**Kick-off: AC servo motor for the 180 mm frame**

Builders of feed rolls, indexing tables and level ball-screw axes want a flange-mounted, permanent-magnet servo motor that drops into the standard 180 mm mounting. We expect 10,000 a year. We make motor components, with our own press shop and winding line. The sheet press has room for one new progressive die, and nobody lays windings by hand.

**Output.** 2.7 kW: 17.2 N m continuously at 1,500 rpm in 40 °C air, 43 N m peak, 1,800 rpm at most, from a 220 V three-phase drive in the customer's cabinet. Position feedback is 17-bit absolute. Cogging stays below 1% of rated torque. The axes are level, so no holding brake is needed.

**Mounting.** Flange 180 mm square, with four 13.5 mm holes on a 200 mm circle for M12 screws, whose heads and 24 mm washers may lie behind the flange. Spigot 114.3 h7, 4 mm high. Shaft end 35 h6, reaching 79 mm in front of the mounting face, with a 10 x 8 mm key and an M8 end thread.

**Shaft load.** 1,600 N across the shaft, 44 mm in front of the mounting face, together with 800 N along it in either direction. The bearings must last 10,000 hours at 1,500 rpm under both.

**Room and mass.** At most 250 mm behind the mounting face and 160 mm above the shaft axis, unplugged. Apart from the connectors and what carries them, nothing may stand outside the flange's square. At most 22 kg, so that two people can lift it.

**Surroundings.** Coolant spray and dust, IP65. The customer's cables end in MIL-DTL-5015 plugs: shell 22 with four contacts for power, shell 16S with seven for the encoder.

**Service.** The encoder must be replaceable on the machine without disturbing the shaft or its bearings.

**Design reasoning**

**What fits between four mounting screws**

The rating first: 17.2 N m at 157 rad/s is 2.70 kW. The flange is fixed, so the first question is how large a stator the mounting screws allow. Their centres lie 100 mm from the axis and a 24 mm washer reaches in to 88 mm. I relieve the housing's corners to a 172 mm circle, which leaves 2 mm. A stator seat of 162 mm then leaves 5 mm of wall, and the 163 mm end registers leave 4.5 mm.

For the housing I compare a die casting with an extrusion. Draft of 1.5° over 160 mm moves a cast wall by 4.2 mm, nearly the whole wall, and that would come out of the stator. An extrusion has no draft. So the housing is a sawn length of 6063, bored from both ends, with cooling grooves along it. Four raised banks, 178 mm across, carry the grooves and give the end bolts their metal. The shields need hubs, ribs and pockets, so they are die-cast in A380 and turned where they mate. Eight M6 bolts hold each one, two beside each mounting screw.

**Torque from a 90 mm stack**

The rotor is 100 mm across in a 102 mm bore. With a 90 mm stack, rated torque asks for a gap shear of 17.2 / (2π × 0.05² × 0.09) = 12 kPa, and the peak for 30 kPa.

Overlapping windings would give a smoother field, but their heads cross each other, which costs length, and they are commonly laid by hand. I choose twelve coils, each wound round one tooth by needle, with eight poles. The heads stand only 14 mm beyond the stack. Each coil has 124 turns of 0.85 mm wire, and the four coils of a phase lie in parallel. I expect 10.5 A rated, so a wire carries 2.6 A over 0.57 mm², or 4.6 A/mm². With this winding's factor of 0.866, the gap field must peak at about 0.8 T.

Magnets on the rotor's surface would need curved faces and a band in the air gap. Flat blocks, 28 x 7 x 29.6 mm, go into pockets in the sheets instead. At 1,800 rpm a 43.5 g block pulls outward with 0.0435 × 188² × 0.042 = 65 N. With the iron outside it, 110 N bends the 1.4 mm bridges with about 30 MPa, a tenth of their yield.

Twelve teeth and eight poles cog every 15°. I split the rotor into three packs, each turned 5° against the last, so the main cogging wave cancels. The packs are identical: the bore has three key notches, a pole pair plus the skew apart, and each pack goes onto one 8 x 7 x 90 key by another notch. The key reaches only 20 mm into the front pack; at peak torque that pack's third puts under 15 MPa on its flank.

One die makes all the sheet, because the 100 mm rotor comes out of the 102 mm stator bore. Pegs pressed half through lock the rotor sheets into packs in the die. The last sheet of each pack has slots in place of pegs, so the pack ends flat.

**Steel in aluminium, cold and hot**

Aluminium grows about 11.4 × 10⁻⁶ per kelvin more than the stack. A shrink of 0.1 mm on 162 mm is gone after 54 K, at 74 °C; the loosest fit, 0.02 mm, is gone at 31 °C. To keep a shrink at 120 °C, with ±0.06 mm on the sheets and ±0.02 mm on the bore, I would need 0.27 mm nominal and could get 0.35 mm. That could put up to 150 MPa into the thin housing, and at 120 °C the housing opens by only 0.38 mm for assembly.

So I divide the work. Two 20 mm lands centre the stack with the 0.1 mm shrink. Over the 50 mm between them a filled epoxy, 0.1 mm thick, holds the stack and passes its heat. Peak torque shears it with 43 / (2π × 0.081² × 0.05), about 0.02 MPa. Heat strains it more: by 120 °C the housing grows 0.09 mm a side more than the stack. The cure temperature and that stress are still to be worked out.

**Bearings and shaft**

The fixed bearing sits in front, so heat hardly moves the customer's shaft end. A 6209 gives a 45 mm journal behind the 35 mm shaft end, and the seal runs on the same diameter. The rear 6206 floats, preloaded with 120 N by a wave washer. An O-ring in its seat resists creep.

Bearing centres lie 19.5 and 169 mm behind the mounting face. The 1,600 N load puts 1,600 × 213 / 149.5 = 2,280 N on the front bearing and 680 N on the rear. With 800 N forward plus the preload, the front equivalent load is 0.56 × 2,280 + 1.8 × 920 = 2.9 kN. Against a rating of 33.2 kN that is about 1,450 million turns, or 16,000 hours at 1,500 rpm.

A circlip and a shoulder hold the inner ring. A steel retainer clamps the outer ring with four M5 screws. At 2 N m each gives about 2 kN, so 8 kN in all faces the 800 N thrust.

The shaft is C45. At the drive keyway's inner end, taken as a 30 mm round, bending is 1,600 × 30 / 2,650 = 18 MPa, or 54 MPa with a notch factor of 3, against some 200 MPa for C45 in rotating bending. The seal track must be hardened, which isn't specified yet; the journals are ground between centres.

**Sensor, leads and water**

I buy the encoder. It sits on a 1:10 taper at the shaft's tail under its own cover, held by one central M4 screw. Two M3 screws hold its leaf mount, which gives way to end float but not to rotation. Putting it in front of the rear bearing would save the separate cover but break the service rule.

The coil tails end in a ring-shaped star board over the rear winding heads. Three leads run from it through a rubber grommet into the connector box. The grommet grips them, so all the slack stays in the box, away from the rotor. The fourth power pin earths the housing through a ring terminal. The box earths through four bare feet.

O-rings seal both shields and the cover, flat gaskets the box and receptacles, and a lip seal the shaft. The retainer screws pass through the front face, so they get sealing rings. The threads for the shields, box and encoder receptacle are blind.

**Closing it up**

The wound, varnished stator goes from behind into the housing, warmed to 120 °C, and stops on a shoulder. The leads, box and power receptacle follow while both ends are open. The packs are pressed onto the shaft between two aluminium balance plates, and the rotor is balanced. Then come the rear bearing and the front shield with its clamped bearing. A fixture must guide the rotor in against the magnets' pull. The rear shield, encoder and wired cover follow, and the shaft seal and drive key go in last. For service, the cover, a plug and three screws come off before the encoder is drawn from its taper; the new one is then zeroed.

**Check against the brief**

- **Power, peak torque, speed, 220 V:** to be tested. I estimate 43.5 N m peak and 204 V at 1,800 rpm.
- **Continuous duty at 40 °C:** to be tested, and my main concern. A phase has 0.33 Ω hot, so copper loses 3 × 10.5² × 0.33 = 110 W. Over the housing's 0.17 m² of grooved surface at 10 W/m²K that is a rise near 65 K, before iron loss and before what the flange carries away. That puts the housing at 105 °C. Iron loss and the flange's share must be calculated before release. If the winding passes 130 °C, aramid paper must replace the PET slot liners; if it passes class F's 155 °C, the stack must grow, within the 24 mm and 2 kg that are left.
- **Cogging below 1%:** to be tested; I estimate 0.4%.
- **Position:** met by the encoder's rating; 17 bits are 131,072 steps a turn.
- **Mounting sizes and plugs:** met, with a 180 mm flange, 13.5 mm holes on 200 mm, a 114.3 h7 spigot 4 mm high, and a 35 h6 shaft end of 79 mm with 10 x 8 mm key and M8 thread; the plugs by the receptacles' part numbers.
- **Shaft load and bearing life:** met for fatigue by calculation, at 16,000 hours against 10,000; the grease's life is to be tested, and so is the front seat when hot, once it has the liner named below.
- **Room:** met, with 226 of 250 mm behind the face and 141 of 160 mm above the axis. Only the connector box, with its gasket, contents and receptacle, stands outside the flange's square.
- **Mass:** to be weighed; I estimate 19.5 to 20 kg against 22 kg.
- **IP65:** to be tested.
- **Encoder service:** access is met, removal is not. The hub in the model still has no puller thread, and a 1:10 taper slopes only 0.05 a side, against a friction of 0.1 or more for steel on steel, so it will stick. Before release the encoder must be ordered with a jacking thread in its hub, which keeps the force off the bearings; freeing a stuck taper is still to be tested.
- **Volume and press limit:** one progressive die cuts all stator and rotor sheets, and no winding is laid by hand. The output of 10,000 a year is to be proved on the line.

Two more points stay open. Above 74 °C, or sooner with a looser fit, the epoxy alone holds the stator, so its bonding needs process control, and the stator can't be replaced. The front bearing seat has no steel liner: its 0.02 mm grip is gone some 25 K above room temperature, and at 80 °C the ring has about 0.03 mm of play, or 0.06 mm at the loose end of the tolerances. The retainer's clamping then has to resist creep, but the full side load can shift the ring within that play. So the front shield must get a steel liner there.

design.py (build123d, millimetres) builds the pieces and their assembly, and ends with product, the parts list, where each made piece names the folder of its shop programs. Its other words: bodies: what moves as one, the first standing still; joins: how the copies of a body hold; joints: a tree, each at 0 in the pose drawn; flexible: thin and springy; cables: drawn only; order: each copy with the way it comes from, and how far; show: about six seconds of the product at work; stands: false if it is held, hung or bolted down; mounted: what a wall, door or bench holds; in_place: wound, tied or threaded where it sits; yearly: how many are made in a year; spec: the ratings, loads, sizes and flows of such a product; drives: what moves each axis; tolerances: datums, sizes and fits that matter, by piece. Part 1 of 2:

FILE: design.py
"""AC servo motor, 180 mm frame: 2.7 kW, 17.2 N m at 1,500 rpm, 220 V, 17-bit absolute encoder.

Round pieces are built about z, which runs from the mounting face to the rear; y is up.
A profile is a list of (radius, z) corners; a third number rounds that corner.
"""

import math

from build123d import *


# ---------------------------------------------------------------- castings and fits
STOCK = 0.5  # on cast faces that are machined
DRAFT = 1.5  # outer walls
CORE_DRAFT = 3  # pockets and cores
BORE_DRAFT = 2  # cored holes and ribs
CAST_R, ROOT_R = 1.5, 0.6
PIN_D = 3.2  # core pins for small holes, which are drilled after
LEAD = 0.5  # lead-in chamfers
SHIELD_SLIP, COVER_SLIP = 0.02, 0.1  # play of the registers; those of the shields centre the rotor in the stator
# The stator is shrunk into two lands, which centre it, and bonded between them with a filled epoxy for 180 C.
# Above 74 C the bond alone holds the stack and passes its heat; peak torque shears it with 0.02 MPa
SHRINK, STATOR_LAND, BOND_LINE, BOND_RAMP = 0.1, 20, 0.1, 0.5
PRESS, PLATE_PRESS = 0.05, 0.12  # rotor packs on the shaft; the aluminium plates are bored to size, and lose 0.05 when hot
BEARING_FIT = 0.01  # k5 journals
COAXIAL = 0.03  # the zone for the axes of the spigot, the registers and the seats
FRONT_SEAT_FIT, REAR_SEAT_PLAY = 0.02, 0.02  # M6 seat of the fixed bearing, G6 seat of the floating one
ISO_LIMITS = {"30 k5": (30.002, 30.011), "45 k5": (45.002, 45.013), "62 G6": (62.01, 62.029), "85 M6": (84.972, 84.994), "114.3 h7": (114.265, 114.3)}  # ISO 286
KEY_FIT = 0.03  # P9 keyway
SQUEEZED = 0.8  # flat gaskets, fitted over free thickness
CORD, GLAND_W, GLAND_DEPTH, GLAND_AT = 2, 2.65, 1.55, 1.5  # O-rings and their grooves
CLEAR = {3: 3.4, 4: 4.5, 5: 5.5, 6: 6.6}  # clearance holes
PITCH = {3: 0.5, 4: 0.7, 5: 0.8, 6: 1, 8: 1.25}
UNDER_TAP = {3: 1, 4: 2.1, 5: 2.4, 6: 3, 8: 3.75}  # drilled beyond a blind thread
SPRING_WASHER = {3: (3.1, 5.6, 1), 4: (4.1, 7, 1.2), 6: (6.1, 9.9, 1.6)}  # DIN 7980: bore, outside, thickness

# ---------------------------------------------------------------- mounting face of the 180 frame
FRAME, FRAME_R, FLANGE_T = 180, 22, 18
MOUNT_PCD, MOUNT_D = 200, 13.5
SPIGOT_D, SPIGOT_H = 114.28, 4  # 114.3 h7
SHAFT_D, SHAFT_OUT, SHAFT_CHAMFER = 35, 79, 3
DRIVE_KEY = dict(w=10, h=8, l=60, depth=5, z=-44, seat=SHAFT_D)  # DIN 6885 A
END_TAP, END_TAP_DEPTH, END_SINK_D = 8, 20, 11

# ---------------------------------------------------------------- bearings and seal
FRONT_BEARING, FRONT_BEARING_Z = (45, 85, 19), 10  # 6209
REAR_BEARING, REAR_BEARING_Z = (30, 62, 16), 161  # 6206
BALL_PLAY = 0.02
CREEP_GLAND_DEPTH, CREEP_GLAND_AT = 1.7, 7  # an O-ring in the rear seat lets the outer ring slide, but not creep round
SEAL_D, SEAL_W, SEAL_Z = 62, 8, -2.5
CIRCLIP_T, CIRCLIP_GROOVE_D, CIRCLIP_GROOVE_W = 1.75, 42.5, 1.85  # DIN 471
WAVE_OD, WAVE_ID, WAVE_T, WAVE_H = 61.6, 52.3, 0.7, 2.8  # as fitted
WAVE_PRESS = 0.15  # the washer is 4.5 high when free, and is drawn this far into each of its seats
RETAINER_D, RETAINER_FLATS, RETAINER_BORE, RETAINER_T = 112, 98, 77, 6
RETAINER_GAP = 0.3  # off the hub, so that it always bears on the outer ring
SEALING_RING = (5.2, 8.9, 1)  # DIN 7603 A 5 x 9, under the retainer screws
RETAINER_Z = FRONT_BEARING_Z + FRONT_BEARING[2]

# ---------------------------------------------------------------- front shield
BOSS_H, BOSS_R = 3, 52.5  # the pocketed face inside the spigot
MOAT_IN, MOAT_OUT, MOAT_DEPTH = 64, 79.5, 12  # the groove round the spigot
MOAT_RIBS, MOAT_RIB_W, MOAT_RIB_Z = 12, 3.5, 3.5
POCKETS, POCKET_IN, POCKET_OUT, POCKET_FLOOR, SPOKE_W = 8, 35, 48, 5, 8
RETAINER_PCD, RETAINER_SCREW, RETAINER_BOSS_R, RETAINER_SINK_D, RETAINER_SEAT_Z = 94, 5, 9, 10, 6
BOLT, BOLT_A, BOLT_B, BOLT_SINK_D, BOLT_SINK_DEPTH = 6, 47, 79, 13, 11
WEB = 4
HOLLOW_R, HOLLOW_RIM, HOLLOW_FLOOR, MOUNT_BOSS_R, BOLT_BOSS_R = 83.2, 3.2, 6, 11, 9.2  # the flange is cored from behind
FRONT_HUB_R, FRONT_HUB_Z, FRONT_POST_R = 48, RETAINER_Z - RETAINER_GAP, 6
LIP_D, LIP_T, CIRCLIP_ROOM_D = 60, 2, 78  # the lip passes the opened circlip and the sleeve that presses the inner ring
BACK_RIBS, BACK_RIB_W, FRONT_RIB_Z = 8, 3, 21
SPOKE_CORE_R, SPOKE_CORE_L, SPOKE_CORE_W, SPOKE_CORE_Z = 37.3, 8, 3, 1.5
NEST_D, NEST_LUG_L, NEST_Z = 107.5, 6, FRONT_HUB_Z + 3  # a lug on each rib; two at each flat centre and clock the retainer
REGISTER_D, REGISTER_H, REGISTER_IN_R = 163, 7, 76

# ---------------------------------------------------------------- housing
HOUSING_L, HOUSING_W, BANK_W, RELIEF_D = 160, 178, 108, 172
BANK_R, RELIEF_R = 1, 2.5
GROOVES = [(3, 2.8, 3), (9.5, 2.8, 3.5), (16.5, 3.2, 4.5), (24.5, 3.6, 6.5), (32.5, 4, 7), (41, 4, 5), (49.5, 4, 3.5)]  # from the middle of a bank, width, depth
TOP_FIRST_GROOVE = 3  # the top keeps a flat for label and box
RAW_BORE, SHOULDER_D = 157, 159
BOLT_TAP_DEPTH, BOX_TAP_DEPTH = 14, 6.8  # blind, so that no water follows the screws in
WINDOW_W, WINDOW_L, WINDOW_R, WINDOW_Z = 17, 22, 6, 154  # for the phase leads
GROMMET_WALL, GROMMET_RIM, GROMMET_RIM_T, GROMMET_GRIP, GROMMET_BARB, GROMMET_NOSE = 1.2, 1.3, 1.5, 8.6, 0.6, 1.8
GROMMET_FLOOR_T, GROMMET_HOLE, GROMMET_PITCH, GROMMET_HOLE_Y = 3, 2, 4.5, -6.5  # each lead is gripped in a hole of its own
LABEL_W, LABEL_L, LABEL_T, LABEL_R, LABEL_Z = 33, 43, 0.25, 1.5, 85
HOUSING_END = FLANGE_T + HOUSING_L
TOP = HOUSING_W / 2

# ---------------------------------------------------------------- stator
SHEET, SHEETS, STACK_Z = 0.5, 180, 48
STATOR_D, STATOR_BORE, TEETH = 162, 102, 12
TOOTH_W, SHOE_Y, YOKE_Y, SLOT_MOUTH, SLOT_R = 14, 53.5, 71, 3.5, 0.85
PEG_D, PEG_Y, PEG_L, NOTCH_R = 3, 74, 4, 1.5
LINER_T, LINER_OUT, LINER_LIP = 0.5, 2, 5.3
SADDLE_H, SADDLE_R, CHEEK_T, EAR_W = 4, 2, 2, 6
INNER_CHEEK_W, INNER_CHEEK_H, OUTER_CHEEK_W, OUTER_CHEEK_H = 20, 10, 35, 15.5
WEDGE_T, WEDGE_W, WEDGE_TIP = 1, 7, 72.4
TURNS, WIRE_D, TAIL_X, TAIL_Y, TAIL_OUT = 124, 0.85, 5, 66, 1.2
COIL_GAP = 1.3  # half the lane that the winding needle needs
BOARD_D, BOARD_BORE, BOARD_T, TAIL_HOLE = 152, 108, 1.6, 1.1
LEAD_D, LEAD_HOLE, LEAD_PAD_R, LEAD_PAD_ANGLES = 2.2, 1.9, 59.5, (100, 90, 80)  # U, V, W in FEP wire
STACK_L = SHEET * SHEETS
STACK_END = STACK_Z + STACK_L
STACK_MID = STACK_Z + STACK_L / 2
BOARD_Z = STACK_END + OUTER_CHEEK_H
HALF_PITCH = 180 / TEETH
NOTCH_AT = STATOR_D / 2 + NOTCH_R / 3

# ---------------------------------------------------------------- rotor
ROTOR_D, CORE_SEAT_D, POLES = 100, 50, 8
PACKS, SKEW = 3, 5  # each pack is turned a third of the 15 degree cogging pitch against the last
MAGNET_W, MAGNET_T, MAGNET_L, MAGNET_Y, GLUE_GAP = 28, 7, 29.6, 42, 0.2
BARRIER_W, BARRIER_H = 2.6, 2  # flux barriers at the magnets' outer corners
LIGHTENING_D, LIGHTENING_R = 8, 33
INTERLOCKS, INTERLOCK_D, INTERLOCK_H, INTERLOCK_FIT = 4, 3, 0.3, 0.02  # half-sheared pegs, which lock the sheets into packs in the die
INTERLOCK_FLOAT = 0.3  # radial room to either side of a peg, in the slots of a pack's last sheet
CORE_KEY = dict(w=8, h=7, l=90, depth=4, z=103, seat=CORE_SEAT_D + PRESS)  # DIN 6885 A
KEY_NOTCH_PLAY, KEY_NOTCH_DEPTH, KEY_NOTCH_R = 0.05, 3.3, 0.4
PILOT_PLAY, PILOT_END = 0.2, 151  # on the pilot a pack finds the key before the seat grips it
PLATE_D, PLATE_T = 98, 3
COLLAR_Z, SHOULDER_SHAFT_D, REAR_STEP_D, TAIL_D, TAIL_END = -SPIGOT_H, 56, 38, 20, 187
TAPER_D, TAPER_Z, TAPER_L, TAPER = 9, 190, 10, 0.1  # 1:10 encoder taper
TAIL_TAP, TAIL_TAP_DEPTH = 4, 12
TAIL_SINK_D, TAIL_RELIEF_D, TAIL_RELIEF_DEPTH = 6.7, 4.3, 3.2  # centre DIN 332-D M4
SHOULDER_R = 0.8
PACK_SHEETS = SHEETS // PACKS
PLATE_BORE = CORE_SEAT_D + PRESS - PLATE_PRESS
SHAFT_END = TAPER_Z + TAPER_L

# ---------------------------------------------------------------- rear shield, from its joint face
REAR_T, REAR_CORNER_R = 7, 4
REAR_HUB_R, REAR_HUB_Z, REAR_BORE, REAR_RIB_Z = 36, -18, 22, -4
LAND_R, LAND_H = 60, 1  # the cover's seat
COVER_BORE, COVER_SPIGOT_H, COVER_SPIGOT_IN_R = 88, 6, 38.5
COVER_PCD, COVER_SCREW, COVER_TAP_DEPTH, COVER_BOSS_R, COVER_BOSS_Z = 108, 4, 8, 5, -5
POST_X, POST_R, POST_TOP, MOUNT_SCREW, MOUNT_TAP_DEPTH = 31, 4, 11.5, 3, 6
LAND_Z = REAR_T + LAND_H
REAR_FLOOR_Z = REAR_BEARING_Z + REAR_BEARING[2] + WAVE_H - HOUSING_END

# ---------------------------------------------------------------- encoder and its cover
ENCODER_D, ENCODER_BASE_H, ENCODER_H, ENCODER_WALL = 48, 11, 27, 1.2
HUB_D, HUB_L, HUB_COLLAR_D, DISC_D, DISC_Z, DISC_T = 13, 19, 16, 38, 11.5, 1
ENCODER_BOARD_Z, ENCODER_FOOT_D, ENCODER_FOOT_H, RIVET_D = 15, 6, 1.5, 2  # the case stands clear of its leaf on two riveted feet
LEAF_T, LEAF_BORE, LEAF_RING_D, LEAF_SPOKE_W, LEAF_EYE_D = 0.3, 20, 32, 6, 9
LINK_W, FOOT_LINK_L = 2, 31
PLUG_W, PLUG_H, PLUG_L, PLUG_X, PLUG_GRIP, HARNESS_D = 12, 4, 9, 19, 0.06, 3
COVER_L, COVER_D, COVER_WALL, COVER_END_R, EAR_T, EAR_R = 40, 96, 3, 6, 4, 5.5
PAD_W, PAD_Y, PAD_Z, PAD_HOLE, PAD_TAP_DEPTH = 35, 49, 21.5, 23, 4.7
COVER_RIB_W, COVER_RIB_H, COVER_RIB_L = 2.5, 3, 32
COVER_RIB_ANGLES = [side + step for side in (0, 180, 270) for step in (-24, -12, 0, 12, 24)]
COVER_Z = HOUSING_END + LAND_Z
ENCODER_Z = HOUSING_END + POST_TOP + LEAF_T + ENCODER_FOOT_H

# ---------------------------------------------------------------- connector box; z up, y forward
BOX_Z, BOX_H, BOX_KNEE, BOX_R = 146, 28, 12, 2
BOX_W, BOX_FRONT, BOX_REAR, BOX_TOP_W = 45, 33, 24, 42
BOX_WALL, BOX_HOLE, COLUMN_R = 3, 32.5, 4.8
BOX_GASKET_T, FLANGE_GASKET_T, GASKET_WEB = 1.5, 0.8, 3.2
EARTH_X, EARTH_Y, EARTH_SCREW, LUG_T, LUG_L, LUG_TUBE = -8, 24, 4, 1.6, 14, 4.2
EARTH_PAD_W, EARTH_PAD_DEPTH = 10, 0.3  # milled and left bare under the terminal
# The box stands on four faced, bare feet in four bare seats of the housing, which earth it, locate it and set the squeeze of its gasket
FOOT_D, FOOT_SEAT_D, FOOT_H = 5.4, 6, SQUEEZED * BOX_GASKET_T + EARTH_PAD_DEPTH
SOCKET_SCREW = 3
POWER = dict(flange=41.3, t=3.2, holes=31.8, thread=34.9, barrel=19, mouth=28.6, back=31.8, deep=9, pin=3.6, cup=5)
SIGNAL = dict(flange=32.5, t=2.5, holes=24.6, thread=22.2, barrel=14.3, mouth=17.4, back=22.2, deep=8, pin=1.6, cup=2.2)
POWER_PIN_PITCH, SIGNAL_PIN_R, CUP_L, INSERT_TOP, INSERT_GRIP = 11, 4.8, 5, 4, 0.05
BOX_SEAT = TOP - EARTH_PAD_DEPTH + FOOT_H
POWER_SEAT = BOX_SEAT + BOX_H + SQUEEZED * FLANGE_GASKET_T
SIGNAL_SEAT = PAD_Y + SQUEEZED * FLANGE_GASKET_T

STANDING = (Align.CENTER, Align.CENTER, Align.MIN)
HANGING = (Align.CENTER, Align.CENTER, Align.MAX)


def tan(degrees):
    return math.tan(math.radians(degrees))


def polar(radius, degrees):
    return radius * math.cos(math.radians(degrees)), radius * math.sin(math.radians(degrees))


def turned(point, degrees):
    (c, s), (x, y) = polar(1, degrees), point[:2]
    return (c * x - s * y, s * x + c * y, *point[2:])


def diagonal(circle):
    return [polar(circle / 2, 45 + 90 * k) for k in range(4)]


def square(pitch):
    return [(x * pitch / 2, y * pitch / 2) for x, y in ((1, 1), (-1, 1), (-1, -1), (1, -1))]


def drill_depth(thread, tapped):
    return tapped + UNDER_TAP[thread]


BOLTS = [turned((x, BOLT_B), 90 * k) for k in range(4) for x in (BOLT_A, -BOLT_A)]
POSTS = [(POST_X, 0), (-POST_X, 0)]
TOOTH_ANGLES = [360 * k / TEETH for k in range(TEETH)]
MOAT_RIB_ANGLES = [360 * k / MOAT_RIBS for k in range(MOAT_RIBS)]
BACK_RIB_ANGLES = [360 * (k + 0.5) / BACK_RIBS for k in range(BACK_RIBS)]
POLE_ANGLES = [360 * k / POLES for k in range(POLES)]
TAILS = [[turned((x, TAIL_Y), angle) for x in (TAIL_X, -TAIL_X)] for angle in TOOTH_ANGLES]
LEAD_PADS = [polar(LEAD_PAD_R, angle) for angle in LEAD_PAD_ANGLES]
POWER_PINS = square(POWER_PIN_PITCH)
GROMMET_HOLES = [(k * GROMMET_PITCH, GROMMET_HOLE_Y) for k in (-1, 0, 1)]
# The packs are alike. Each goes onto the key by another of its three notches, which lie a pole pair and the skew apart.
PACK_TURNS = [(k - (PACKS - 1) / 2) * (2 * 360 / POLES + SKEW) for k in range(PACKS)]
PACK_PLACES = [(STACK_Z + k * PACK_SHEETS * SHEET, turn) for k, turn in enumerate(PACK_TURNS)]
INTERLOCK_ANGLES = [360 * (k + 0.5) / INTERLOCKS for k in range(INTERLOCKS)]
INTERLOCK_PLACES = [polar(LIGHTENING_R, angle) for angle in INTERLOCK_ANGLES]
EARTH_PIN, W_PIN, V_PIN, U_PIN = POWER_PINS  # clockwise from the key, seen from the plug: A earth, B U, C V, D W
EARTH_ANGLE = math.degrees(math.atan2(EARTH_PIN[1] - EARTH_Y, EARTH_PIN[0] - EARTH_X))
LUG_X, LUG_Y = polar(1, EARTH_ANGLE)
LUG_END = (EARTH_X + LUG_L * LUG_X, EARTH_Y + LUG_L * LUG_Y)
SIGNAL_PINS = [(0, 0), *[polar(SIGNAL_PIN_R, 60 * k) for k in range(6)]]


def outline(corners, plane=Plane.XY):
    """A face through the corners, rounded where they have a radius."""
    with BuildSketch(plane) as face:
        with BuildLine():
            Polyline(*[corner[:2] for corner in corners], close=True)
        make_face()
        for x, y, radius in [corner for corner in corners if len(corner) == 3]:
            fillet(face.vertices().sort_by_distance((x, y, 0))[0], radius)
    return face.sketch


def profile(corners):
    return outline(corners, Plane.XZ)


def sharp_corners(sketch):
    """The corners of a sketch at which the outline kinks."""
    def kinks(vertex):
        a, b = [edge.tangent_at(Vector(vertex)) for edge in edges if min((edge @ end - Vector(vertex)).length for end in (0, 1)) < 0.001]
        return a.cross(b).length > 0.02
    edges = sketch.edges()
    return sketch.vertices().filter_by(kinks)


def both_sides(half):
    """The corners of the right half, then their mirror images."""
    return half + [(-x, *rest) for x, *rest in reversed(half) if x]


def rib_section(width, top, root, start, angle):
    """The drafted section of a radial rib, standing at radius start."""
    spread = abs(root - top) * tan(BORE_DRAFT)
    plane = Plane((*polar(start, angle), 0), x_dir=(*polar(1, angle + 90), 0), z_dir=(*polar(1, angle), 0))
    return outline(both_sides([(width / 2 + spread, root), (width / 2, top)]), plane)


def tapped_hole(thread, tapped, plane):
    """Half the section of a blind tapped hole under plane: thread, tap drill and drill point."""
    core, deep = (thread - PITCH[thread]) / 2, drill_depth(thread, tapped)
    corners = [(0, 0), (thread / 2, 0), (thread / 2, -tapped), (core, -tapped), (core, -deep), (0, -deep - core / tan(59))]
    return outline(corners, Plane(plane.origin, x_dir=plane.x_dir, z_dir=-plane.y_dir))


def facing(x, y, z, way):
    return Plane((x, y, z), x_dir=(1, 0, 0), z_dir=(0, 0, way))


def upward(x, y, z):
    return Plane((x, y, z), x_dir=(1, 0, 0), z_dir=(0, 1, 0))


def register(diameter, slip, face, way, height):
    """Profile of a turned register from its joint face to its end, with the O-ring's groove."""
    r = (diameter - slip) / 2
    steps = [(r, 0), (r, GLAND_AT), (diameter / 2 - GLAND_DEPTH, GLAND_AT), (diameter / 2 - GLAND_DEPTH, GLAND_AT + GLAND_W),
             (r, GLAND_AT + GLAND_W), (r, height - LEAD), (r - LEAD, height)]
    return [(radius, face + way * z) for radius, z in steps]


# ---------------------------------------------------------------- front shield
CORNER_REACH = FRAME / math.sqrt(2)
SEAL_FLOOR = SEAL_Z + SEAL_W
MOAT_LEAN = MOAT_DEPTH * tan(CORE_DRAFT)
FRONT_FACE = [(SEAL_D / 2 + LEAD, -BOSS_H), (BOSS_R, -BOSS_H), (BOSS_R + SPIGOT_H - BOSS_H, -SPIGOT_H),
              (SPIGOT_D / 2 - LEAD, -SPIGOT_H), (SPIGOT_D / 2, LEAD - SPIGOT_H), (SPIGOT_D / 2, 0)]
SEAL_SEAT = [(SEAL_D / 2 + LEAD, -BOSS_H), (SEAL_D / 2, LEAD - BOSS_H), (SEAL_D / 2, SEAL_FLOOR), (LIP_D / 2, SEAL_FLOOR)]
NEST = [(NEST_D / 2 + LEAD, NEST_Z), (NEST_D / 2, NEST_Z - LEAD), (NEST_D / 2, FRONT_HUB_Z)]
FRONT_SEAT_R = (FRONT_BEARING[1] - FRONT_SEAT_FIT) / 2
FRONT_SEAT = [(FRONT_SEAT_R + LEAD, FRONT_HUB_Z), (FRONT_SEAT_R, FRONT_HUB_Z - LEAD), (FRONT_SEAT_R, FRONT_BEARING_Z),
              (CIRCLIP_ROOM_D / 2, FRONT_BEARING_Z), (CIRCLIP_ROOM_D / 2, SEAL_FLOOR + LIP_T), (LIP_D / 2, SEAL_FLOOR + LIP_T)]
FRONT_REGISTER = register(REGISTER_D, SHIELD_SLIP, FLANGE_T, 1, REGISTER_H)


def front_pockets():
    """The pockets inside the spigot, each between two spokes and beside the boss of a retainer screw."""
    with BuildPart() as pair:
        with BuildSketch(Plane.XY.offset(-BOSS_H - STOCK)) as pocket:
            Polygon((0, 0), (2 * POCKET_OUT, 0), polar(2 * POCKET_OUT, 360 / POCKETS), align=None)
            Circle(POCKET_OUT, mode=Mode.INTERSECT)
            Circle(POCKET_IN, mode=Mode.SUBTRACT)
            with PolarLocations(POCKET_IN, POCKETS):
                Rectangle(POCKET_OUT, SPOKE_W, mode=Mode.SUBTRACT)
            with PolarLocations(RETAINER_PCD / 2, 4, 45):
                Circle(RETAINER_BOSS_R, mode=Mode.SUBTRACT)
            fillet(sharp_corners(pocket.sketch_local), CAST_R)
        extrude(amount=BOSS_H + STOCK + POCKET_FLOOR, taper=CORE_DRAFT)
        fillet(pair.edges().group_by(Axis.Z)[-1], ROOT_R)
        mirror(about=Plane.XZ)
    with BuildPart() as pockets:
        with PolarLocations(0, POCKETS // 2):
            add(pair.part)
    return pockets.part


def front_moat():
    """The groove round the spigot, between its sunken ribs."""
    with BuildPart() as moat:
        revolve(profile([(MOAT_IN, -STOCK), (MOAT_IN + MOAT_LEAN, MOAT_DEPTH, CAST_R), (MOAT_OUT - MOAT_LEAN, MOAT_DEPTH, CAST_R), (MOAT_OUT, -STOCK)]), Axis.Z)
        for angle in MOAT_RIB_ANGLES:
            extrude(rib_section(MOAT_RIB_W, MOAT_RIB_Z, MOAT_DEPTH + 1, MOAT_IN - 1, angle), amount=MOAT_OUT - MOAT_IN + 2, dir=polar(1, angle), mode=Mode.SUBTRACT)
        fillet(moat.edges().filter_by(GeomType.CIRCLE, reverse=True).filter_by_position(Axis.Z, MOAT_RIB_Z + 1, MOAT_DEPTH + 1), ROOT_R)
    return moat.part


def flange_hollows():
    """The hollows in the flange's back, round the ribbed bosses of bolts and mounting holes"""
    with BuildSketch(Plane.XY.offset(FLANGE_T + STOCK)) as outlines:
        RectangleRounded(FRAME - 2 * HOLLOW_RIM, FRAME - 2 * HOLLOW_RIM, FRAME_R - HOLLOW_RIM)
        Circle(HOLLOW_R, mode=Mode.SUBTRACT)
        with Locations(*BOLTS):
            Circle(BOLT_BOSS_R, mode=Mode.SUBTRACT)
        with PolarLocations(MOUNT_PCD / 2, 4, 45):
            Circle(MOUNT_BOSS_R, mode=Mode.SUBTRACT)
            for angle in (45, -45, 180):
                Rectangle(2 * MOUNT_BOSS_R, BACK_RIB_W, rotation=angle, align=(Align.MIN, Align.CENTER), mode=Mode.SUBTRACT)
        fillet(sharp_corners(outlines.sketch_local), 1)
    with BuildPart() as quarter:
        extrude(outlines.sketch.faces().filter_by(lambda face: face.center().X > -1 and face.center().Y > 1), amount=FLANGE_T + STOCK - HOLLOW_FLOOR, dir=(0, 0, -1), taper=DRAFT)
        fillet(quarter.edges().group_by(Axis.Z)[0], ROOT_R)
    with BuildPart() as hollows:
        with PolarLocations(0, 4):
            add(quarter.part)
    return hollows.part


def spoke_cores():
    """The four plain spokes are cored from behind"""
    with BuildPart() as cores:
        with BuildSketch(Plane.XY.offset(FRONT_BEARING_Z + STOCK)):
            with PolarLocations(SPOKE_CORE_R, POCKETS // 2):
                SlotOverall(SPOKE_CORE_L, SPOKE_CORE_W)
        extrude(amount=SPOKE_CORE_Z - FRONT_BEARING_Z - STOCK, taper=BORE_DRAFT)
    return cores.part


def front_casting():
    """The front shield as it leaves the die, which parts at the flange's back."""
    face, boss, spigot, back = -STOCK, -BOSS_H - STOCK, -SPIGOT_H - STOCK, FLANGE_T + STOCK
    rim, hub, floor = back + REGISTER_H, FRONT_HUB_Z + STOCK, MOAT_DEPTH + WEB
    spigot_r, register_r = SPIGOT_D / 2 + STOCK, REGISTER_D / 2 + STOCK
    seal_r, seat_r = SEAL_D / 2 - STOCK, FRONT_BEARING[1] / 2 - STOCK / 2
    with BuildPart() as casting:
        with BuildSketch(Plane.XY.offset(back)):
            RectangleRounded(FRAME, FRAME, FRAME_R)
        extrude(amount=face - back, taper=DRAFT)
        revolve(profile([(0, boss), (BOSS_R, boss), (BOSS_R + SPIGOT_H - BOSS_H, spigot), (spigot_r, spigot), (spigot_r + SPIGOT_H * tan(DRAFT), face),
                         (register_r, face), (register_r + REGISTER_H * tan(DRAFT), back), (register_r, rim), (REGISTER_IN_R, rim), (REGISTER_IN_R, hub), (0, hub)]), Axis.Z)
        add(front_moat(), mode=Mode.SUBTRACT)
        # the hollow round the hub, with its ribs and posts
        revolve(profile([(FRONT_HUB_R, hub), (FRONT_HUB_R + (hub - WEB) * tan(CORE_DRAFT), WEB + STOCK, CAST_R), (MOAT_IN - WEB - MOAT_LEAN, WEB + STOCK, CAST_R),
                         (MOAT_IN - WEB, floor, CAST_R), (REGISTER_IN_R - (rim - floor) * tan(CORE_DRAFT), floor, CAST_R), (REGISTER_IN_R, rim),
                         (register_r, rim), (register_r, hub)]), Axis.Z, mode=Mode.SUBTRACT)
        for angle in BACK_RIB_ANGLES:
            extrude(rib_section(BACK_RIB_W, FRONT_RIB_Z, WEB, FRONT_HUB_R - 1, angle), amount=MOAT_IN - FRONT_HUB_R, dir=polar(1, angle))
            extrude(rib_section(BACK_RIB_W, FRONT_RIB_Z, floor - 1, MOAT_IN - 1, angle), amount=REGISTER_IN_R - MOAT_IN + 2, dir=polar(1, angle))
        with BuildSketch(Plane.XY.offset(FRONT_RIB_Z)):
            with PolarLocations(NEST_D / 2 - 2 * STOCK, BACK_RIBS, BACK_RIB_ANGLES[0]):
                Rectangle(NEST_LUG_L, BACK_RIB_W, align=(Align.MIN, Align.CENTER))
        extrude(amount=NEST_Z + STOCK - FRONT_RIB_Z, taper=BORE_DRAFT)
        with Locations(*[(x, y, WEB) for x, y in diagonal(RETAINER_PCD)]):
            Cone(FRONT_POST_R + (hub - WEB) * tan(BORE_DRAFT), FRONT_POST_R, hub - WEB, align=STANDING)
        add(front_pockets(), mode=Mode.SUBTRACT)
        add([flange_hollows(), spoke_cores()], mode=Mode.SUBTRACT)
        # cored seats and holes
        lip_front, lip_back, shoulder = SEAL_FLOOR - STOCK, SEAL_FLOOR + LIP_T + STOCK, FRONT_BEARING_Z + STOCK
        revolve(profile([(0, boss), (seal_r, boss), (seal_r - SEAL_W * tan(BORE_DRAFT), lip_front), (LIP_D / 2 - STOCK, lip_front), (LIP_D / 2 - STOCK + 0.1, lip_back),
                         (CIRCLIP_ROOM_D / 2 - STOCK - 0.1, lip_back), (CIRCLIP_ROOM_D / 2 - STOCK, shoulder), (seat_r - (hub - shoulder) * tan(BORE_DRAFT), shoulder),
                         (seat_r, hub), (0, hub)]), Axis.Z, mode=Mode.SUBTRACT)
        for places, d, start, end in ((diagonal(MOUNT_PCD), MOUNT_D - STOCK, face, back),
                                      (BOLTS, BOLT_SINK_D, face, BOLT_SINK_DEPTH), (BOLTS, CLEAR[BOLT] - STOCK, BOLT_SINK_DEPTH, back),
                                      (diagonal(RETAINER_PCD), RETAINER_SINK_D, boss, RETAINER_SEAT_Z), (diagonal(RETAINER_PCD), CLEAR[RETAINER_SCREW] - STOCK, hub, RETAINER_SEAT_Z)):
            with Locations(*[facing(x, y, start, math.copysign(1, end - start)) for x, y in places]):
                Cone(d / 2, d / 2 - abs(end - start) * tan(BORE_DRAFT), abs(end - start), align=STANDING, mode=Mode.SUBTRACT)
    return casting.part


def make_front_shield():
    front, back = -SPIGOT_H - 1, NEST_Z + 1
    with BuildPart() as shield:
        add(front_casting())
        revolve(profile([(0, front), (0, back), (CORNER_REACH, back), (CORNER_REACH, FLANGE_T), *FRONT_REGISTER, (MOAT_IN, FLANGE_T + REGISTER_H), (MOAT_IN, NEST_Z),
                         *NEST, *FRONT_SEAT, *SEAL_SEAT[:0:-1], *FRONT_FACE, (CORNER_REACH, 0), (CORNER_REACH, front)]), Axis.Z, mode=Mode.SUBTRACT)
        for places, d in ((diagonal(MOUNT_PCD), MOUNT_D), (BOLTS, CLEAR[BOLT]), (diagonal(RETAINER_PCD), CLEAR[RETAINER_SCREW])):
            with Locations(*places):
                Hole(d / 2)
        with Locations(*diagonal(MOUNT_PCD)):
            Cone(MOUNT_D / 2 + LEAD, MOUNT_D / 2, LEAD, align=STANDING, mode=Mode.SUBTRACT)
    return shield.part


# ---------------------------------------------------------------- housing, from its front end
HOUSING_FRONT_BORE = [(REGISTER_D / 2 + LEAD, 0), (REGISTER_D / 2, 2 * LEAD), (REGISTER_D / 2, REGISTER_H + 1), (SHOULDER_D / 2, REGISTER_H + 1), (SHOULDER_D / 2, STACK_Z - FLANGE_T)]
HOUSING_REAR_BORE = [(REGISTER_D / 2 + LEAD, HOUSING_L), (REGISTER_D / 2, HOUSING_L - 2 * LEAD), (REGISTER_D / 2, HOUSING_L - REGISTER_H - 1),
                     (STATOR_D / 2, HOUSING_L - REGISTER_H - 3), (STATOR_D / 2, STACK_Z - FLANGE_T)]
BOND_R, BOND_START, BOND_END = (STATOR_D + SHRINK) / 2 + BOND_LINE, STACK_Z + STATOR_LAND - FLANGE_T, STACK_END - STATOR_LAND - FLANGE_T
BOND_BAND = [(STATOR_D / 2, BOND_END + BOND_RAMP), (BOND_R, BOND_END), (BOND_R, BOND_START), (STATOR_D / 2, BOND_START - BOND_RAMP)]
BOX_TAPS = [(x, BOX_Z - y - FLANGE_T) for x, y in square(POWER["holes"])]
EARTH_PAD = [(x, BOX_Z - y - FLANGE_T) for x, y in ((EARTH_X, EARTH_Y), LUG_END)]


def cross_sketch(corner_r, plane=Plane.XY):
    """Four banks round a tube; the corners between them leave room for the mounting bolts."""
    with BuildSketch(plane) as cross:
        Circle(RELIEF_D / 2)
        RectangleRounded(HOUSING_W, BANK_W, corner_r)
        RectangleRounded(BANK_W, HOUSING_W, corner_r)
        fillet([v for v in cross.vertices() if abs(math.hypot(v.X, v.Y) - RELIEF_D / 2) < 0.01], RELIEF_R)
    return cross.sketch


def housing_section():
    """The extruded section. The underside is grooved like the sides"""
    with BuildSketch() as section:
        add(cross_sketch(BANK_R))
        for bank in (0, 90, 180, 270):
            for across, width, depth in GROOVES[TOP_FIRST_GROOVE:] if bank == 90 else GROOVES:
                with Locations(*[turned((TOP, side * across), bank) for side in (1, -1)]):
                    SlotOverall(2 * depth, width, rotation=bank, mode=Mode.SUBTRACT)
        Circle(RAW_BORE / 2, mode=Mode.SUBTRACT)
    return section.sketch


def make_housing():
    with BuildPart() as housing:
        extrude(housing_section(), amount=HOUSING_L, dir=(0, 0, 1))
        revolve(profile([(0, 0), *HOUSING_FRONT_BORE, HOUSING_REAR_BORE[-1], *BOND_BAND[::-1], *HOUSING_REAR_BORE[-2::-1], (0, HOUSING_L)]), Axis.Z, mode=Mode.SUBTRACT)
        for end in [facing(x, y, z, way) for x, y in BOLTS for z, way in ((0, -1), (HOUSING_L, 1))]:
            revolve(tapped_hole(BOLT, BOLT_TAP_DEPTH, end), Axis(end.origin, end.z_dir), mode=Mode.SUBTRACT)
        with BuildSketch(Plane.XZ.offset(-TOP)):
            with Locations((0, WINDOW_Z - FLANGE_T)):
                RectangleRounded(WINDOW_W, WINDOW_L, WINDOW_R)
            with Locations(EARTH_PAD[0]):  # tapped through, inside the box's gasket and behind the epoxy
                Circle(EARTH_SCREW / 2)
        extrude(amount=TOP / 2, mode=Mode.SUBTRACT)
        for top in [upward(x, TOP, z) for x, z in BOX_TAPS]:
            revolve(tapped_hole(SOCKET_SCREW, BOX_TAP_DEPTH, top), Axis(top.origin, top.z_dir), mode=Mode.SUBTRACT)
        with BuildSketch(Plane.XZ.offset(-TOP)):
            SlotArc(Edge.make_line(*EARTH_PAD), EARTH_PAD_W)
            with Locations(*BOX_TAPS):
                Circle(FOOT_SEAT_D / 2)
        extrude(amount=EARTH_PAD_DEPTH, mode=Mode.SUBTRACT)
    return housing.part


def window_sketch(z, grown):
    with BuildSketch(Plane.XY.offset(z)) as window:
        RectangleRounded(WINDOW_W + 2 * grown, WINDOW_L + 2 * grown, WINDOW_R + grown)
    return window.sketch


def make_lead_grommet():
    """A cup that shuts the window. Its floor grips the three phase leads and keeps their slack in the box; its barb catches under the housing's wall"""
    with BuildPart() as grommet:
        extrude(window_sketch(0, GROMMET_RIM), amount=GROMMET_RIM_T)
        extrude(window_sketch(0, 0), amount=-GROMMET_GRIP)
        extrude(window_sketch(-GROMMET_GRIP, GROMMET_BARB), amount=-GROMMET_NOSE, taper=25)
        extrude(window_sketch(GROMMET_FLOOR_T - GROMMET_GRIP, -GROMMET_WALL), amount=GROMMET_GRIP, mode=Mode.SUBTRACT)
        extrude(window_sketch(-GROMMET_GRIP, -GROMMET_WALL), amount=-GROMMET_NOSE, mode=Mode.SUBTRACT)
        with Locations(*GROMMET_HOLES):
            Hole(GROMMET_HOLE / 2)
    return grommet.part


def make_rating_label():
    with BuildPart() as label:
        with BuildSketch():
            RectangleRounded(LABEL_W, LABEL_L, LABEL_R)
        extrude(amount=LABEL_T)
    return label.part


# ---------------------------------------------------------------- rear shield
REAR_REGISTER = register(REGISTER_D, SHIELD_SLIP, 0, -1, REGISTER_H)
COVER_REGISTER = register(COVER_BORE, COVER_SLIP, LAND_Z, 1, COVER_SPIGOT_H)
REAR_SEAT_R = (REAR_BEARING[1] + REAR_SEAT_PLAY) / 2
REAR_SEAT = [(REAR_SEAT_R + LEAD, REAR_HUB_Z), (REAR_SEAT_R, REAR_HUB_Z + LEAD), (REAR_SEAT_R, REAR_FLOOR_Z), (REAR_BORE / 2, REAR_FLOOR_Z)]
CREEP_GLAND_R, CREEP_GLAND_Z = REAR_BEARING[1] / 2 + CREEP_GLAND_DEPTH, REAR_HUB_Z + CREEP_GLAND_AT


def rear_room():
    """The hollow round the hub, between its ribs and the bosses of the cover screws"""
    rim, hub, web = -STOCK - REGISTER_H, REAR_HUB_Z - STOCK, REAR_T - WEB
    with BuildPart() as room:
        revolve(profile([(REAR_HUB_R, hub), (REAR_HUB_R + (web - hub) * tan(CORE_DRAFT), web, CAST_R), (REGISTER_IN_R - (web - rim) * tan(CORE_DRAFT), web, CAST_R),
                         (REGISTER_IN_R, rim), (REGISTER_D / 2, rim), (REGISTER_D / 2, hub)]), Axis.Z)
        for angle in BACK_RIB_ANGLES:
            extrude(rib_section(BACK_RIB_W, REAR_RIB_Z, web + 1, REAR_HUB_R - 1, angle), amount=REGISTER_IN_R - REAR_HUB_R + 2, dir=polar(1, angle), mode=Mode.SUBTRACT)
        fillet(room.edges().filter_by(GeomType.CIRCLE, reverse=True).filter_by_position(Axis.Z, REAR_RIB_Z + 1, web + 1), ROOT_R)
        with Locations(*[(x, y, COVER_BOSS_Z) for x, y in diagonal(COVER_PCD)]):
            Cone(COVER_BOSS_R, COVER_BOSS_R + (web - COVER_BOSS_Z) * tan(CORE_DRAFT), web - COVER_BOSS_Z, align=STANDING, mode=Mode.SUBTRACT)
        fillet(room.edges(Select.LAST).filter_by(GeomType.CIRCLE).group_by(Axis.Z)[-1], ROOT_R)
    return room.part


def rear_casting():
    """The rear shield as it leaves the die, which parts at the joint face."""
    face, rim, hub = -STOCK, -STOCK - REGISTER_H, REAR_HUB_Z - STOCK
    land, spigot, floor = LAND_Z + STOCK, LAND_Z + COVER_SPIGOT_H + STOCK, REAR_FLOOR_Z - STOCK
    register_r, spigot_r, seat_r = REGISTER_D / 2 + STOCK, COVER_BORE / 2 + STOCK, REAR_BEARING[1] / 2 - STOCK / 2
    with BuildPart() as casting:
        extrude(cross_sketch(REAR_CORNER_R, Plane.XY.offset(face)), amount=REAR_T - face, dir=(0, 0, 1), taper=DRAFT)
        revolve(profile([(0, hub), (REGISTER_IN_R, hub), (REGISTER_IN_R, rim), (register_r, rim), (register_r + REGISTER_H * tan(DRAFT), face), (register_r, REAR_T),
                         (LAND_R + LAND_H, REAR_T), (LAND_R, land), (spigot_r + COVER_SPIGOT_H * tan(DRAFT), land), (spigot_r, spigot), (COVER_SPIGOT_IN_R, spigot),
                         (COVER_SPIGOT_IN_R - (spigot - REAR_T) * tan(CORE_DRAFT), REAR_T, CAST_R), (0, REAR_T)]), Axis.Z)
        add(rear_room(), mode=Mode.SUBTRACT)
        with Locations(*[(x, y, REAR_T) for x, y in POSTS]):
            Cone(POST_R + (POST_TOP - REAR_T) * tan(CORE_DRAFT), POST_R, POST_TOP + STOCK - REAR_T, align=STANDING)
        revolve(profile([(0, hub), (seat_r, hub), (seat_r - (floor - hub) * tan(BORE_DRAFT), floor), (REAR_BORE / 2 - STOCK, floor),
                         (REAR_BORE / 2 - STOCK - (REAR_T - floor) * tan(CORE_DRAFT), REAR_T), (0, REAR_T)]), Axis.Z, mode=Mode.SUBTRACT)
        with Locations(*[(x, y, face) for x, y in BOLTS]):
            Cone((CLEAR[BOLT] - STOCK) / 2 - REAR_T * tan(CORE_DRAFT), (CLEAR[BOLT] - STOCK) / 2, REAR_T - face, align=STANDING, mode=Mode.SUBTRACT)
        with Locations(*[(x, y, land) for x, y in diagonal(COVER_PCD)]):
            Cone(PIN_D / 2 - COVER_TAP_DEPTH * tan(BORE_DRAFT), PIN_D / 2, COVER_TAP_DEPTH, align=HANGING, mode=Mode.SUBTRACT)
    return casting.part


def make_rear_shield():
    front, back, spigot = REAR_HUB_Z - 1, LAND_Z + COVER_SPIGOT_H + 1, LAND_Z + COVER_SPIGOT_H
    with BuildPart() as shield:
        add(rear_casting())
        revolve(profile([(0, front), (CORNER_REACH, front), (CORNER_REACH, 0), *REAR_REGISTER, (LAND_R, -REGISTER_H), (LAND_R, REAR_HUB_Z), *REAR_SEAT,
                         (REAR_BORE / 2, POST_TOP), (POST_X + POST_R + 1, POST_TOP), (POST_X + POST_R + 1, spigot), *COVER_REGISTER[::-1],
                         (CORNER_REACH, LAND_Z), (CORNER_REACH, back), (0, back)]), Axis.Z, mode=Mode.SUBTRACT)
        with Locations((0, 0, CREEP_GLAND_Z)):
            Cylinder(CREEP_GLAND_R, GLAND_W, align=STANDING, mode=Mode.SUBTRACT)
        with Locations(*BOLTS):
            Hole(CLEAR[BOLT] / 2)
        for places, z, thread, tapped in ((diagonal(COVER_PCD), LAND_Z, COVER_SCREW, COVER_TAP_DEPTH), (POSTS, POST_TOP, MOUNT_SCREW, MOUNT_TAP_DEPTH)):
            for x, y in places:
                revolve(tapped_hole(thread, tapped, facing(x, y, z, 1)), Axis((x, y, z), (0, 0, 1)), mode=Mode.SUBTRACT)
    return shield.part


# ---------------------------------------------------------------- encoder cover, from its joint face
COVER_SEAT = [(COVER_BORE / 2 + LEAD, 0), (COVER_BORE / 2, 2 * LEAD), (COVER_BORE / 2, COVER_SPIGOT_H + 1), (COVER_BORE / 2 - 2, COVER_SPIGOT_H + 3)]


def cover_casting():
    """A ribbed cup with four ears and a pad for the receptacle"""
    face, inside_r, ceiling = -STOCK, COVER_BORE / 2 - STOCK, COVER_L - COVER_WALL
    with BuildPart() as casting:
        revolve(profile([(0, face), (COVER_D / 2, face), (COVER_D / 2 - COVER_L * tan(DRAFT), COVER_L, COVER_END_R), (0, COVER_L)]), Axis.Z)
        with BuildSketch(Plane.XY.offset(face)):
            with PolarLocations(COVER_PCD / 2 - EAR_R, 4, 45):
                SlotCenterToCenter(2 * EAR_R, 2 * EAR_R)
        extrude(amount=EAR_T - face, taper=CORE_DRAFT)
        fillet(casting.edges(Select.NEW).filter_by(lambda edge: edge.center().Z > 0), ROOT_R)
        with BuildSketch(Plane.XY.offset(face)):
            with Locations((0, PAD_Y + STOCK / 2 + COVER_L * tan(DRAFT))):
                RectangleRounded(PAD_W + 2 * COVER_L * tan(DRAFT), PAD_Y / 2, CAST_R + 1, align=(Align.CENTER, Align.MAX))
        extrude(amount=COVER_L - face, taper=DRAFT)
        with BuildSketch(Plane.XY.offset(face)):
            for angle in COVER_RIB_ANGLES:
                with Locations(polar(COVER_D / 2, angle)):
                    SlotOverall(2 * COVER_RIB_H + 2, COVER_RIB_W + 2 * COVER_RIB_L * tan(DRAFT), rotation=angle)
        extrude(amount=COVER_RIB_L - face, taper=DRAFT)
        fillet(casting.edges(Select.NEW).filter_by(lambda edge: edge.center().Z > 0), ROOT_R)
        revolve(profile([(0, face), (inside_r, face), (inside_r - ceiling * tan(DRAFT), ceiling, COVER_END_R - COVER_WALL), (0, ceiling)]), Axis.Z, mode=Mode.SUBTRACT)
    return casting.part


def make_encoder_cover():
    with BuildPart() as cover:
        add(cover_casting())
        revolve(profile([(0, -1), (COVER_PCD, -1), (COVER_PCD, 0), *COVER_SEAT, (0, COVER_SEAT[-1][1])]), Axis.Z, mode=Mode.SUBTRACT)
        split(bisect_by=Plane.XZ.offset(-PAD_Y))
        with Locations(*diagonal(COVER_PCD)):
            Hole(CLEAR[COVER_SCREW] / 2)
        with BuildSketch(Plane.XZ.offset(-PAD_Y)):
            with Locations((0, PAD_Z)):
                Circle(PAD_HOLE / 2)
        extrude(amount=PAD_Y / 2, mode=Mode.SUBTRACT)
        for top in [upward(x, PAD_Y, PAD_Z + z) for x, z in square(SIGNAL["holes"])]:
            revolve(tapped_hole(SOCKET_SCREW, PAD_TAP_DEPTH, top), Axis(top.origin, top.z_dir), mode=Mode.SUBTRACT)
    return cover.part


# ---------------------------------------------------------------- connector box
def box_level(z, inset):
    """The box's outline at height z; the front stands upright to the knee, then slopes back."""
    share, knee_front = z / BOX_H, BOX_FRONT - BOX_KNEE * tan(CORE_DRAFT)
    width = BOX_W + (BOX_TOP_W - BOX_W) * share
    rear = BOX_REAR + (BOX_TOP_W / 2 - BOX_REAR) * share
    front = BOX_FRONT - z * tan(CORE_DRAFT) if z <= BOX_KNEE else knee_front + (BOX_TOP_W / 2 - knee_front) * (z - BOX_KNEE) / (BOX_H - BOX_KNEE)
    with BuildSketch(Plane.XY.offset(z)) as level:
        with Locations((0, (front - rear) / 2)):
            RectangleRounded(width - 2 * inset, front + rear - 2 * inset, BOX_R)
    return level.sketch


def column_sketch(radius):
    """Four columns for the screws, joined to the side walls, the rear two to the back wall too"""
    reach, at = BOX_W / 2, POWER["holes"] / 2 - radius
    with BuildSketch() as columns:
        with Locations(*[(side * (at + reach / 2), POWER["holes"] / 2) for side in (1, -1)]):
            SlotOverall(reach, 2 * radius)
        with Locations(*[(side * (at + reach / 2), -at - reach / 2) for side in (1, -1)]):
            RectangleRounded(reach, reach, radius)
    return columns.sketch


def box_casting():
    with BuildPart() as room:
        loft([box_level(z, BOX_WALL) for z in (0, BOX_KNEE - 1, BOX_H - BOX_WALL)], ruled=True)
        extrude(column_sketch(COLUMN_R), amount=BOX_H, dir=(0, 0, 1), taper=-DRAFT, mode=Mode.SUBTRACT)
    with BuildPart() as casting:
        loft([box_level(z, 0) for z in (0, BOX_KNEE, BOX_H)], ruled=True)
        add(room.part, mode=Mode.SUBTRACT)
        with Locations((0, 0, BOX_H)):
            Cone(BOX_HOLE / 2, BOX_HOLE / 2 + BOX_WALL * tan(CORE_DRAFT), BOX_WALL, align=HANGING, mode=Mode.SUBTRACT)
        with Locations(*square(POWER["holes"])):
            Cone(FOOT_D / 2 - (FOOT_H + STOCK) * tan(CORE_DRAFT), FOOT_D / 2, FOOT_H + STOCK, align=HANGING)
        for z, way in ((-FOOT_H - STOCK, 1), (BOX_H, -1)):
            with Locations(*[facing(x, y, z, way) for x, y in square(POWER["holes"])]):
                Cone(PIN_D / 2, PIN_D / 2 - BOX_H / 2 * tan(DRAFT), abs(BOX_H / 2 - z), align=STANDING, mode=Mode.SUBTRACT)
    return casting.part


def make_connector_box():
    with BuildPart() as box:
        add(box_casting())
        split(bisect_by=Plane.XY.offset(-FOOT_H))
        with Locations(*square(POWER["holes"])):
            Hole(CLEAR[SOCKET_SCREW] / 2)
    return box.part


def make_box_gasket():
    with BuildSketch() as window:
        add(box_level(0, GASKET_WEB))
        add(column_sketch(FOOT_D / 2 + GASKET_WEB), mode=Mode.SUBTRACT)
    with BuildPart() as gasket:
        extrude(box_level(0, 0), amount=BOX_GASKET_T)
        extrude(window.sketch, amount=BOX_GASKET_T, mode=Mode.SUBTRACT)
        with Locations(*square(POWER["holes"])):
            Hole(FOOT_D / 2)
    return gasket.part


# ---------------------------------------------------------------- stator
def slot_corners(inset=0):
    """The corners of a slot's right half, from the root of the shoe to the yoke's middle; the slot lies along y."""
    x, r = -TOOTH_W / 2 - inset, SLOT_R - inset
    return [turned((x, SHOE_Y + inset, r), -HALF_PITCH), turned((x, YOKE_Y - inset, r), -HALF_PITCH), (0, (YOKE_Y - inset) / math.cos(math.radians(HALF_PITCH)), r)]


def shoe_back(x, inset=0):
    """The point on the back of a tooth shoe at x from the slot's middle."""
    return x, (SHOE_Y + inset) / math.cos(math.radians(HALF_PITCH)) - x * tan(HALF_PITCH)


SLOT = both_sides([(SLOT_MOUTH / 2, STATOR_BORE / 2 - 2), shoe_back(SLOT_MOUTH / 2), *slot_corners()])

def make_stator_lamination():
    with BuildPart() as lamination:
        with BuildSketch():
            Circle((STATOR_D + SHRINK) / 2)
            Circle(STATOR_BORE / 2, mode=Mode.SUBTRACT)
            with PolarLocations(0, TEETH, HALF_PITCH):
                add(outline(SLOT), mode=Mode.SUBTRACT)
            with PolarLocations(PEG_Y, TEETH):
                Circle(PEG_D / 2, mode=Mode.SUBTRACT)
            with PolarLocations(NOTCH_AT, 4, 2 * HALF_PITCH):  # the stack is lined up and welded in these notches
                Circle(NOTCH_R, mode=Mode.SUBTRACT)
        extrude(amount=SHEET)
    return lamination.part


def liner_corners(inset):
    return both_sides([turned((-TOOTH_W / 2 - LINER_LIP, SHOE_Y + inset), -HALF_PITCH), *slot_corners(inset)])


def make_slot_liner():
    with BuildPart() as liner:
        extrude(outline(liner_corners(0) + liner_corners(LINER_T)[::-1]), amount=STACK_L + 2 * LINER_OUT, dir=(0, 0, 1))
    return liner.part


WEDGE = both_sides([shoe_back(0, LINER_T), shoe_back(WEDGE_W / 2, LINER_T), shoe_back(WEDGE_W / 2, LINER_T + WEDGE_T), shoe_back(WEDGE_T / 2, LINER_T + WEDGE_T), (WEDGE_T / 2, WEDGE_TIP)])


def make_slot_wedge():
    """A tee: its head shuts the slot, and its blade parts the two phases in it."""
    with BuildPart() as wedge:
        extrude(outline(WEDGE), amount=STACK_L + 2 * INNER_CHEEK_H, dir=(0, 0, 1))
    return wedge.part


def make_tooth_insulator():
    """A saddle between two cheeks, on the end of the tooth along y."""
    with BuildPart() as insulator:
        for y, width, height in ((SHOE_Y - CHEEK_T / 2, INNER_CHEEK_W, INNER_CHEEK_H), (YOKE_Y + CHEEK_T / 2, OUTER_CHEEK_W, OUTER_CHEEK_H)):
            with BuildSketch():
                with Locations((0, y)):
                    RectangleRounded(width, CHEEK_T, CHEEK_T / 4)
            extrude(amount=height, taper=1)
        saddle = both_sides([(TOOTH_W / 2, 0), (TOOTH_W / 2, SADDLE_H, SADDLE_R)])
        extrude(outline(saddle, Plane.XZ.offset(CHEEK_T / 2 - SHOE_Y)), amount=YOKE_Y - SHOE_Y + CHEEK_T, dir=(0, 1, 0))
        with BuildSketch():
            with Locations((0, PEG_Y)):
                Circle(EAR_W / 2)
                Rectangle(EAR_W, PEG_Y - YOKE_Y - CHEEK_T / 2, align=(Align.CENTER, Align.MAX))
        extrude(amount=CHEEK_T, taper=1)
        with Locations((0, PEG_Y)):
            Cone(PEG_D / 2 - 0.25, PEG_D / 2 - 0.1, PEG_L, align=HANGING)
    return insulator.part


def coil_layer(y, build):
    """The outline of the turns at y along the tooth, build thick."""
    with BuildSketch(Plane.XZ.offset(-y)) as layer:
        RectangleRounded(TOOTH_W + 2 * (LINER_T + build), STACK_L + 2 * (SADDLE_H + build), SADDLE_R + build)
    return layer.sketch


def make_coil():
    foot, step, head = SHOE_Y + LINER_T, SHOE_Y + LINER_T + WEDGE_T + 0.1, YOKE_Y - LINER_T
    with BuildPart() as coil:
        extrude(coil_layer(foot, 3 * WIRE_D), amount=step - foot, dir=(0, 1, 0))
        loft([coil_layer(y, y * tan(HALF_PITCH) - COIL_GAP - TOOTH_W / 2 - LINER_T) for y in (step, head)], ruled=True)
        extrude(coil_layer(foot, 0), amount=head - foot, dir=(0, 1, 0), mode=Mode.SUBTRACT)
        with Locations(*[(x, y, STACK_L / 2 + 2 * SADDLE_H) for x, y in TAILS[0]]):
            Cylinder(WIRE_D / 2, OUTER_CHEEK_H + BOARD_T + TAIL_OUT - 2 * SADDLE_H, align=STANDING)
    return coil.part


def make_star_board():
    with BuildPart() as board:
        with BuildSketch():
            Circle(BOARD_D / 2)
            Circle(BOARD_BORE / 2, mode=Mode.SUBTRACT)
            with Locations(*[tail for pair in TAILS for tail in pair]):
                Circle(TAIL_HOLE / 2, mode=Mode.SUBTRACT)
            with Locations(*LEAD_PADS):
                Circle(LEAD_HOLE / 2, mode=Mode.SUBTRACT)
        extrude(amount=BOARD_T)
    return board.part


# ---------------------------------------------------------------- rotor
JOURNAL_R, REAR_JOURNAL_R, SEAT_R = (FRONT_BEARING[0] + BEARING_FIT) / 2, (REAR_BEARING[0] + BEARING_FIT) / 2, (CORE_SEAT_D + PRESS) / 2
SEAT_Z, SEAT_END, REAR_JOURNAL_END = STACK_Z - PLATE_T, STACK_END + PLATE_T, REAR_BEARING_Z + REAR_BEARING[2] + 1
PILOT_R = (CORE_SEAT_D - PILOT_PLAY) / 2
SHAFT_FRONT = [(SHAFT_D / 2 - SHAFT_CHAMFER, -SHAFT_OUT), (SHAFT_D / 2, SHAFT_CHAMFER - SHAFT_OUT), (SHAFT_D / 2, COLLAR_Z, SHOULDER_R), (JOURNAL_R - 1, COLLAR_Z), (JOURNAL_R, COLLAR_Z + 2),
               (JOURNAL_R, RETAINER_Z), (SHOULDER_SHAFT_D / 2 - LEAD, RETAINER_Z), (SHOULDER_SHAFT_D / 2, RETAINER_Z + LEAD)]
SHAFT_REAR = [((TAPER_D - TAPER * TAPER_L) / 2, SHAFT_END), (TAPER_D / 2, TAPER_Z), (TAPER_D / 2, TAIL_END, SHOULDER_R), (TAIL_D / 2 - LEAD, TAIL_END), (TAIL_D / 2, TAIL_END - LEAD),
              (TAIL_D / 2, REAR_JOURNAL_END, SHOULDER_R), (REAR_JOURNAL_R - LEAD, REAR_JOURNAL_END), (REAR_JOURNAL_R, REAR_JOURNAL_END - 1), (REAR_JOURNAL_R, REAR_BEARING_Z),
              (REAR_STEP_D / 2 - LEAD, REAR_BEARING_Z), (REAR_STEP_D / 2, REAR_BEARING_Z - LEAD), (REAR_STEP_D / 2, PILOT_END, SHOULDER_R), (PILOT_R - LEAD, PILOT_END), (PILOT_R, PILOT_END - 1),
              (PILOT_R, SEAT_END + 1), (SEAT_R, SEAT_END), (SEAT_R, SEAT_Z), (SHOULDER_SHAFT_D / 2 - LEAD, SEAT_Z), (SHOULDER_SHAFT_D / 2, SEAT_Z - LEAD)]


def make_shaft():
    with BuildPart() as shaft:
        revolve(profile([(0, -SHAFT_OUT), *SHAFT_FRONT, *SHAFT_REAR[::-1], (0, SHAFT_END)]), Axis.Z)
        with BuildSketch(Plane.XY.offset(FRONT_BEARING_Z)):
            Circle(SHOULDER_SHAFT_D / 2)
            Circle(CIRCLIP_GROOVE_D / 2, mode=Mode.SUBTRACT)
        extrude(amount=-CIRCLIP_GROOVE_W, mode=Mode.SUBTRACT)
        for key in (DRIVE_KEY, CORE_KEY):
            with BuildSketch(Plane.YZ.offset(key["seat"] / 2 - key["depth"])):
                with Locations((0, key["z"])):
                    SlotOverall(key["l"], key["w"] - KEY_FIT, rotation=90)
            extrude(amount=key["h"], mode=Mode.SUBTRACT)
        revolve(tapped_hole(END_TAP, END_TAP_DEPTH, facing(0, 0, -SHAFT_OUT, -1)), Axis.Z, mode=Mode.SUBTRACT)
        revolve(tapped_hole(TAIL_TAP, TAIL_TAP_DEPTH, facing(0, 0, SHAFT_END, 1)), Axis.Z, mode=Mode.SUBTRACT)
        for end, d in ((facing(0, 0, -SHAFT_OUT, 1), END_SINK_D), (facing(0, 0, SHAFT_END, -1), TAIL_SINK_D)):  # the 60 degree centres
            with Locations(end):
                Cone(d / 2, 0, d / 2 / tan(30), align=STANDING, mode=Mode.SUBTRACT)
        with Locations((0, 0, SHAFT_END)):
            Hole(TAIL_RELIEF_D / 2, TAIL_RELIEF_DEPTH)
    return shaft.part


POCKET_X, POCKET_TOP, POCKET_FOOT = MAGNET_W / 2 + GLUE_GAP, MAGNET_Y + MAGNET_T / 2 + GLUE_GAP, MAGNET_Y - MAGNET_T / 2
MAGNET_POCKET = both_sides([(POCKET_X, POCKET_FOOT), (POCKET_X, POCKET_FOOT + BARRIER_H), (POCKET_X + BARRIER_W, POCKET_TOP - BARRIER_H, 0.5), (POCKET_X + BARRIER_W, POCKET_TOP, 0.5)])
KEY_NOTCH = [turned(corner, -90) for corner in both_sides([((CORE_KEY["w"] + KEY_NOTCH_PLAY) / 2, CORE_SEAT_D / 2 + step, KEY_NOTCH_R) for step in (-2, KEY_NOTCH_DEPTH)])]
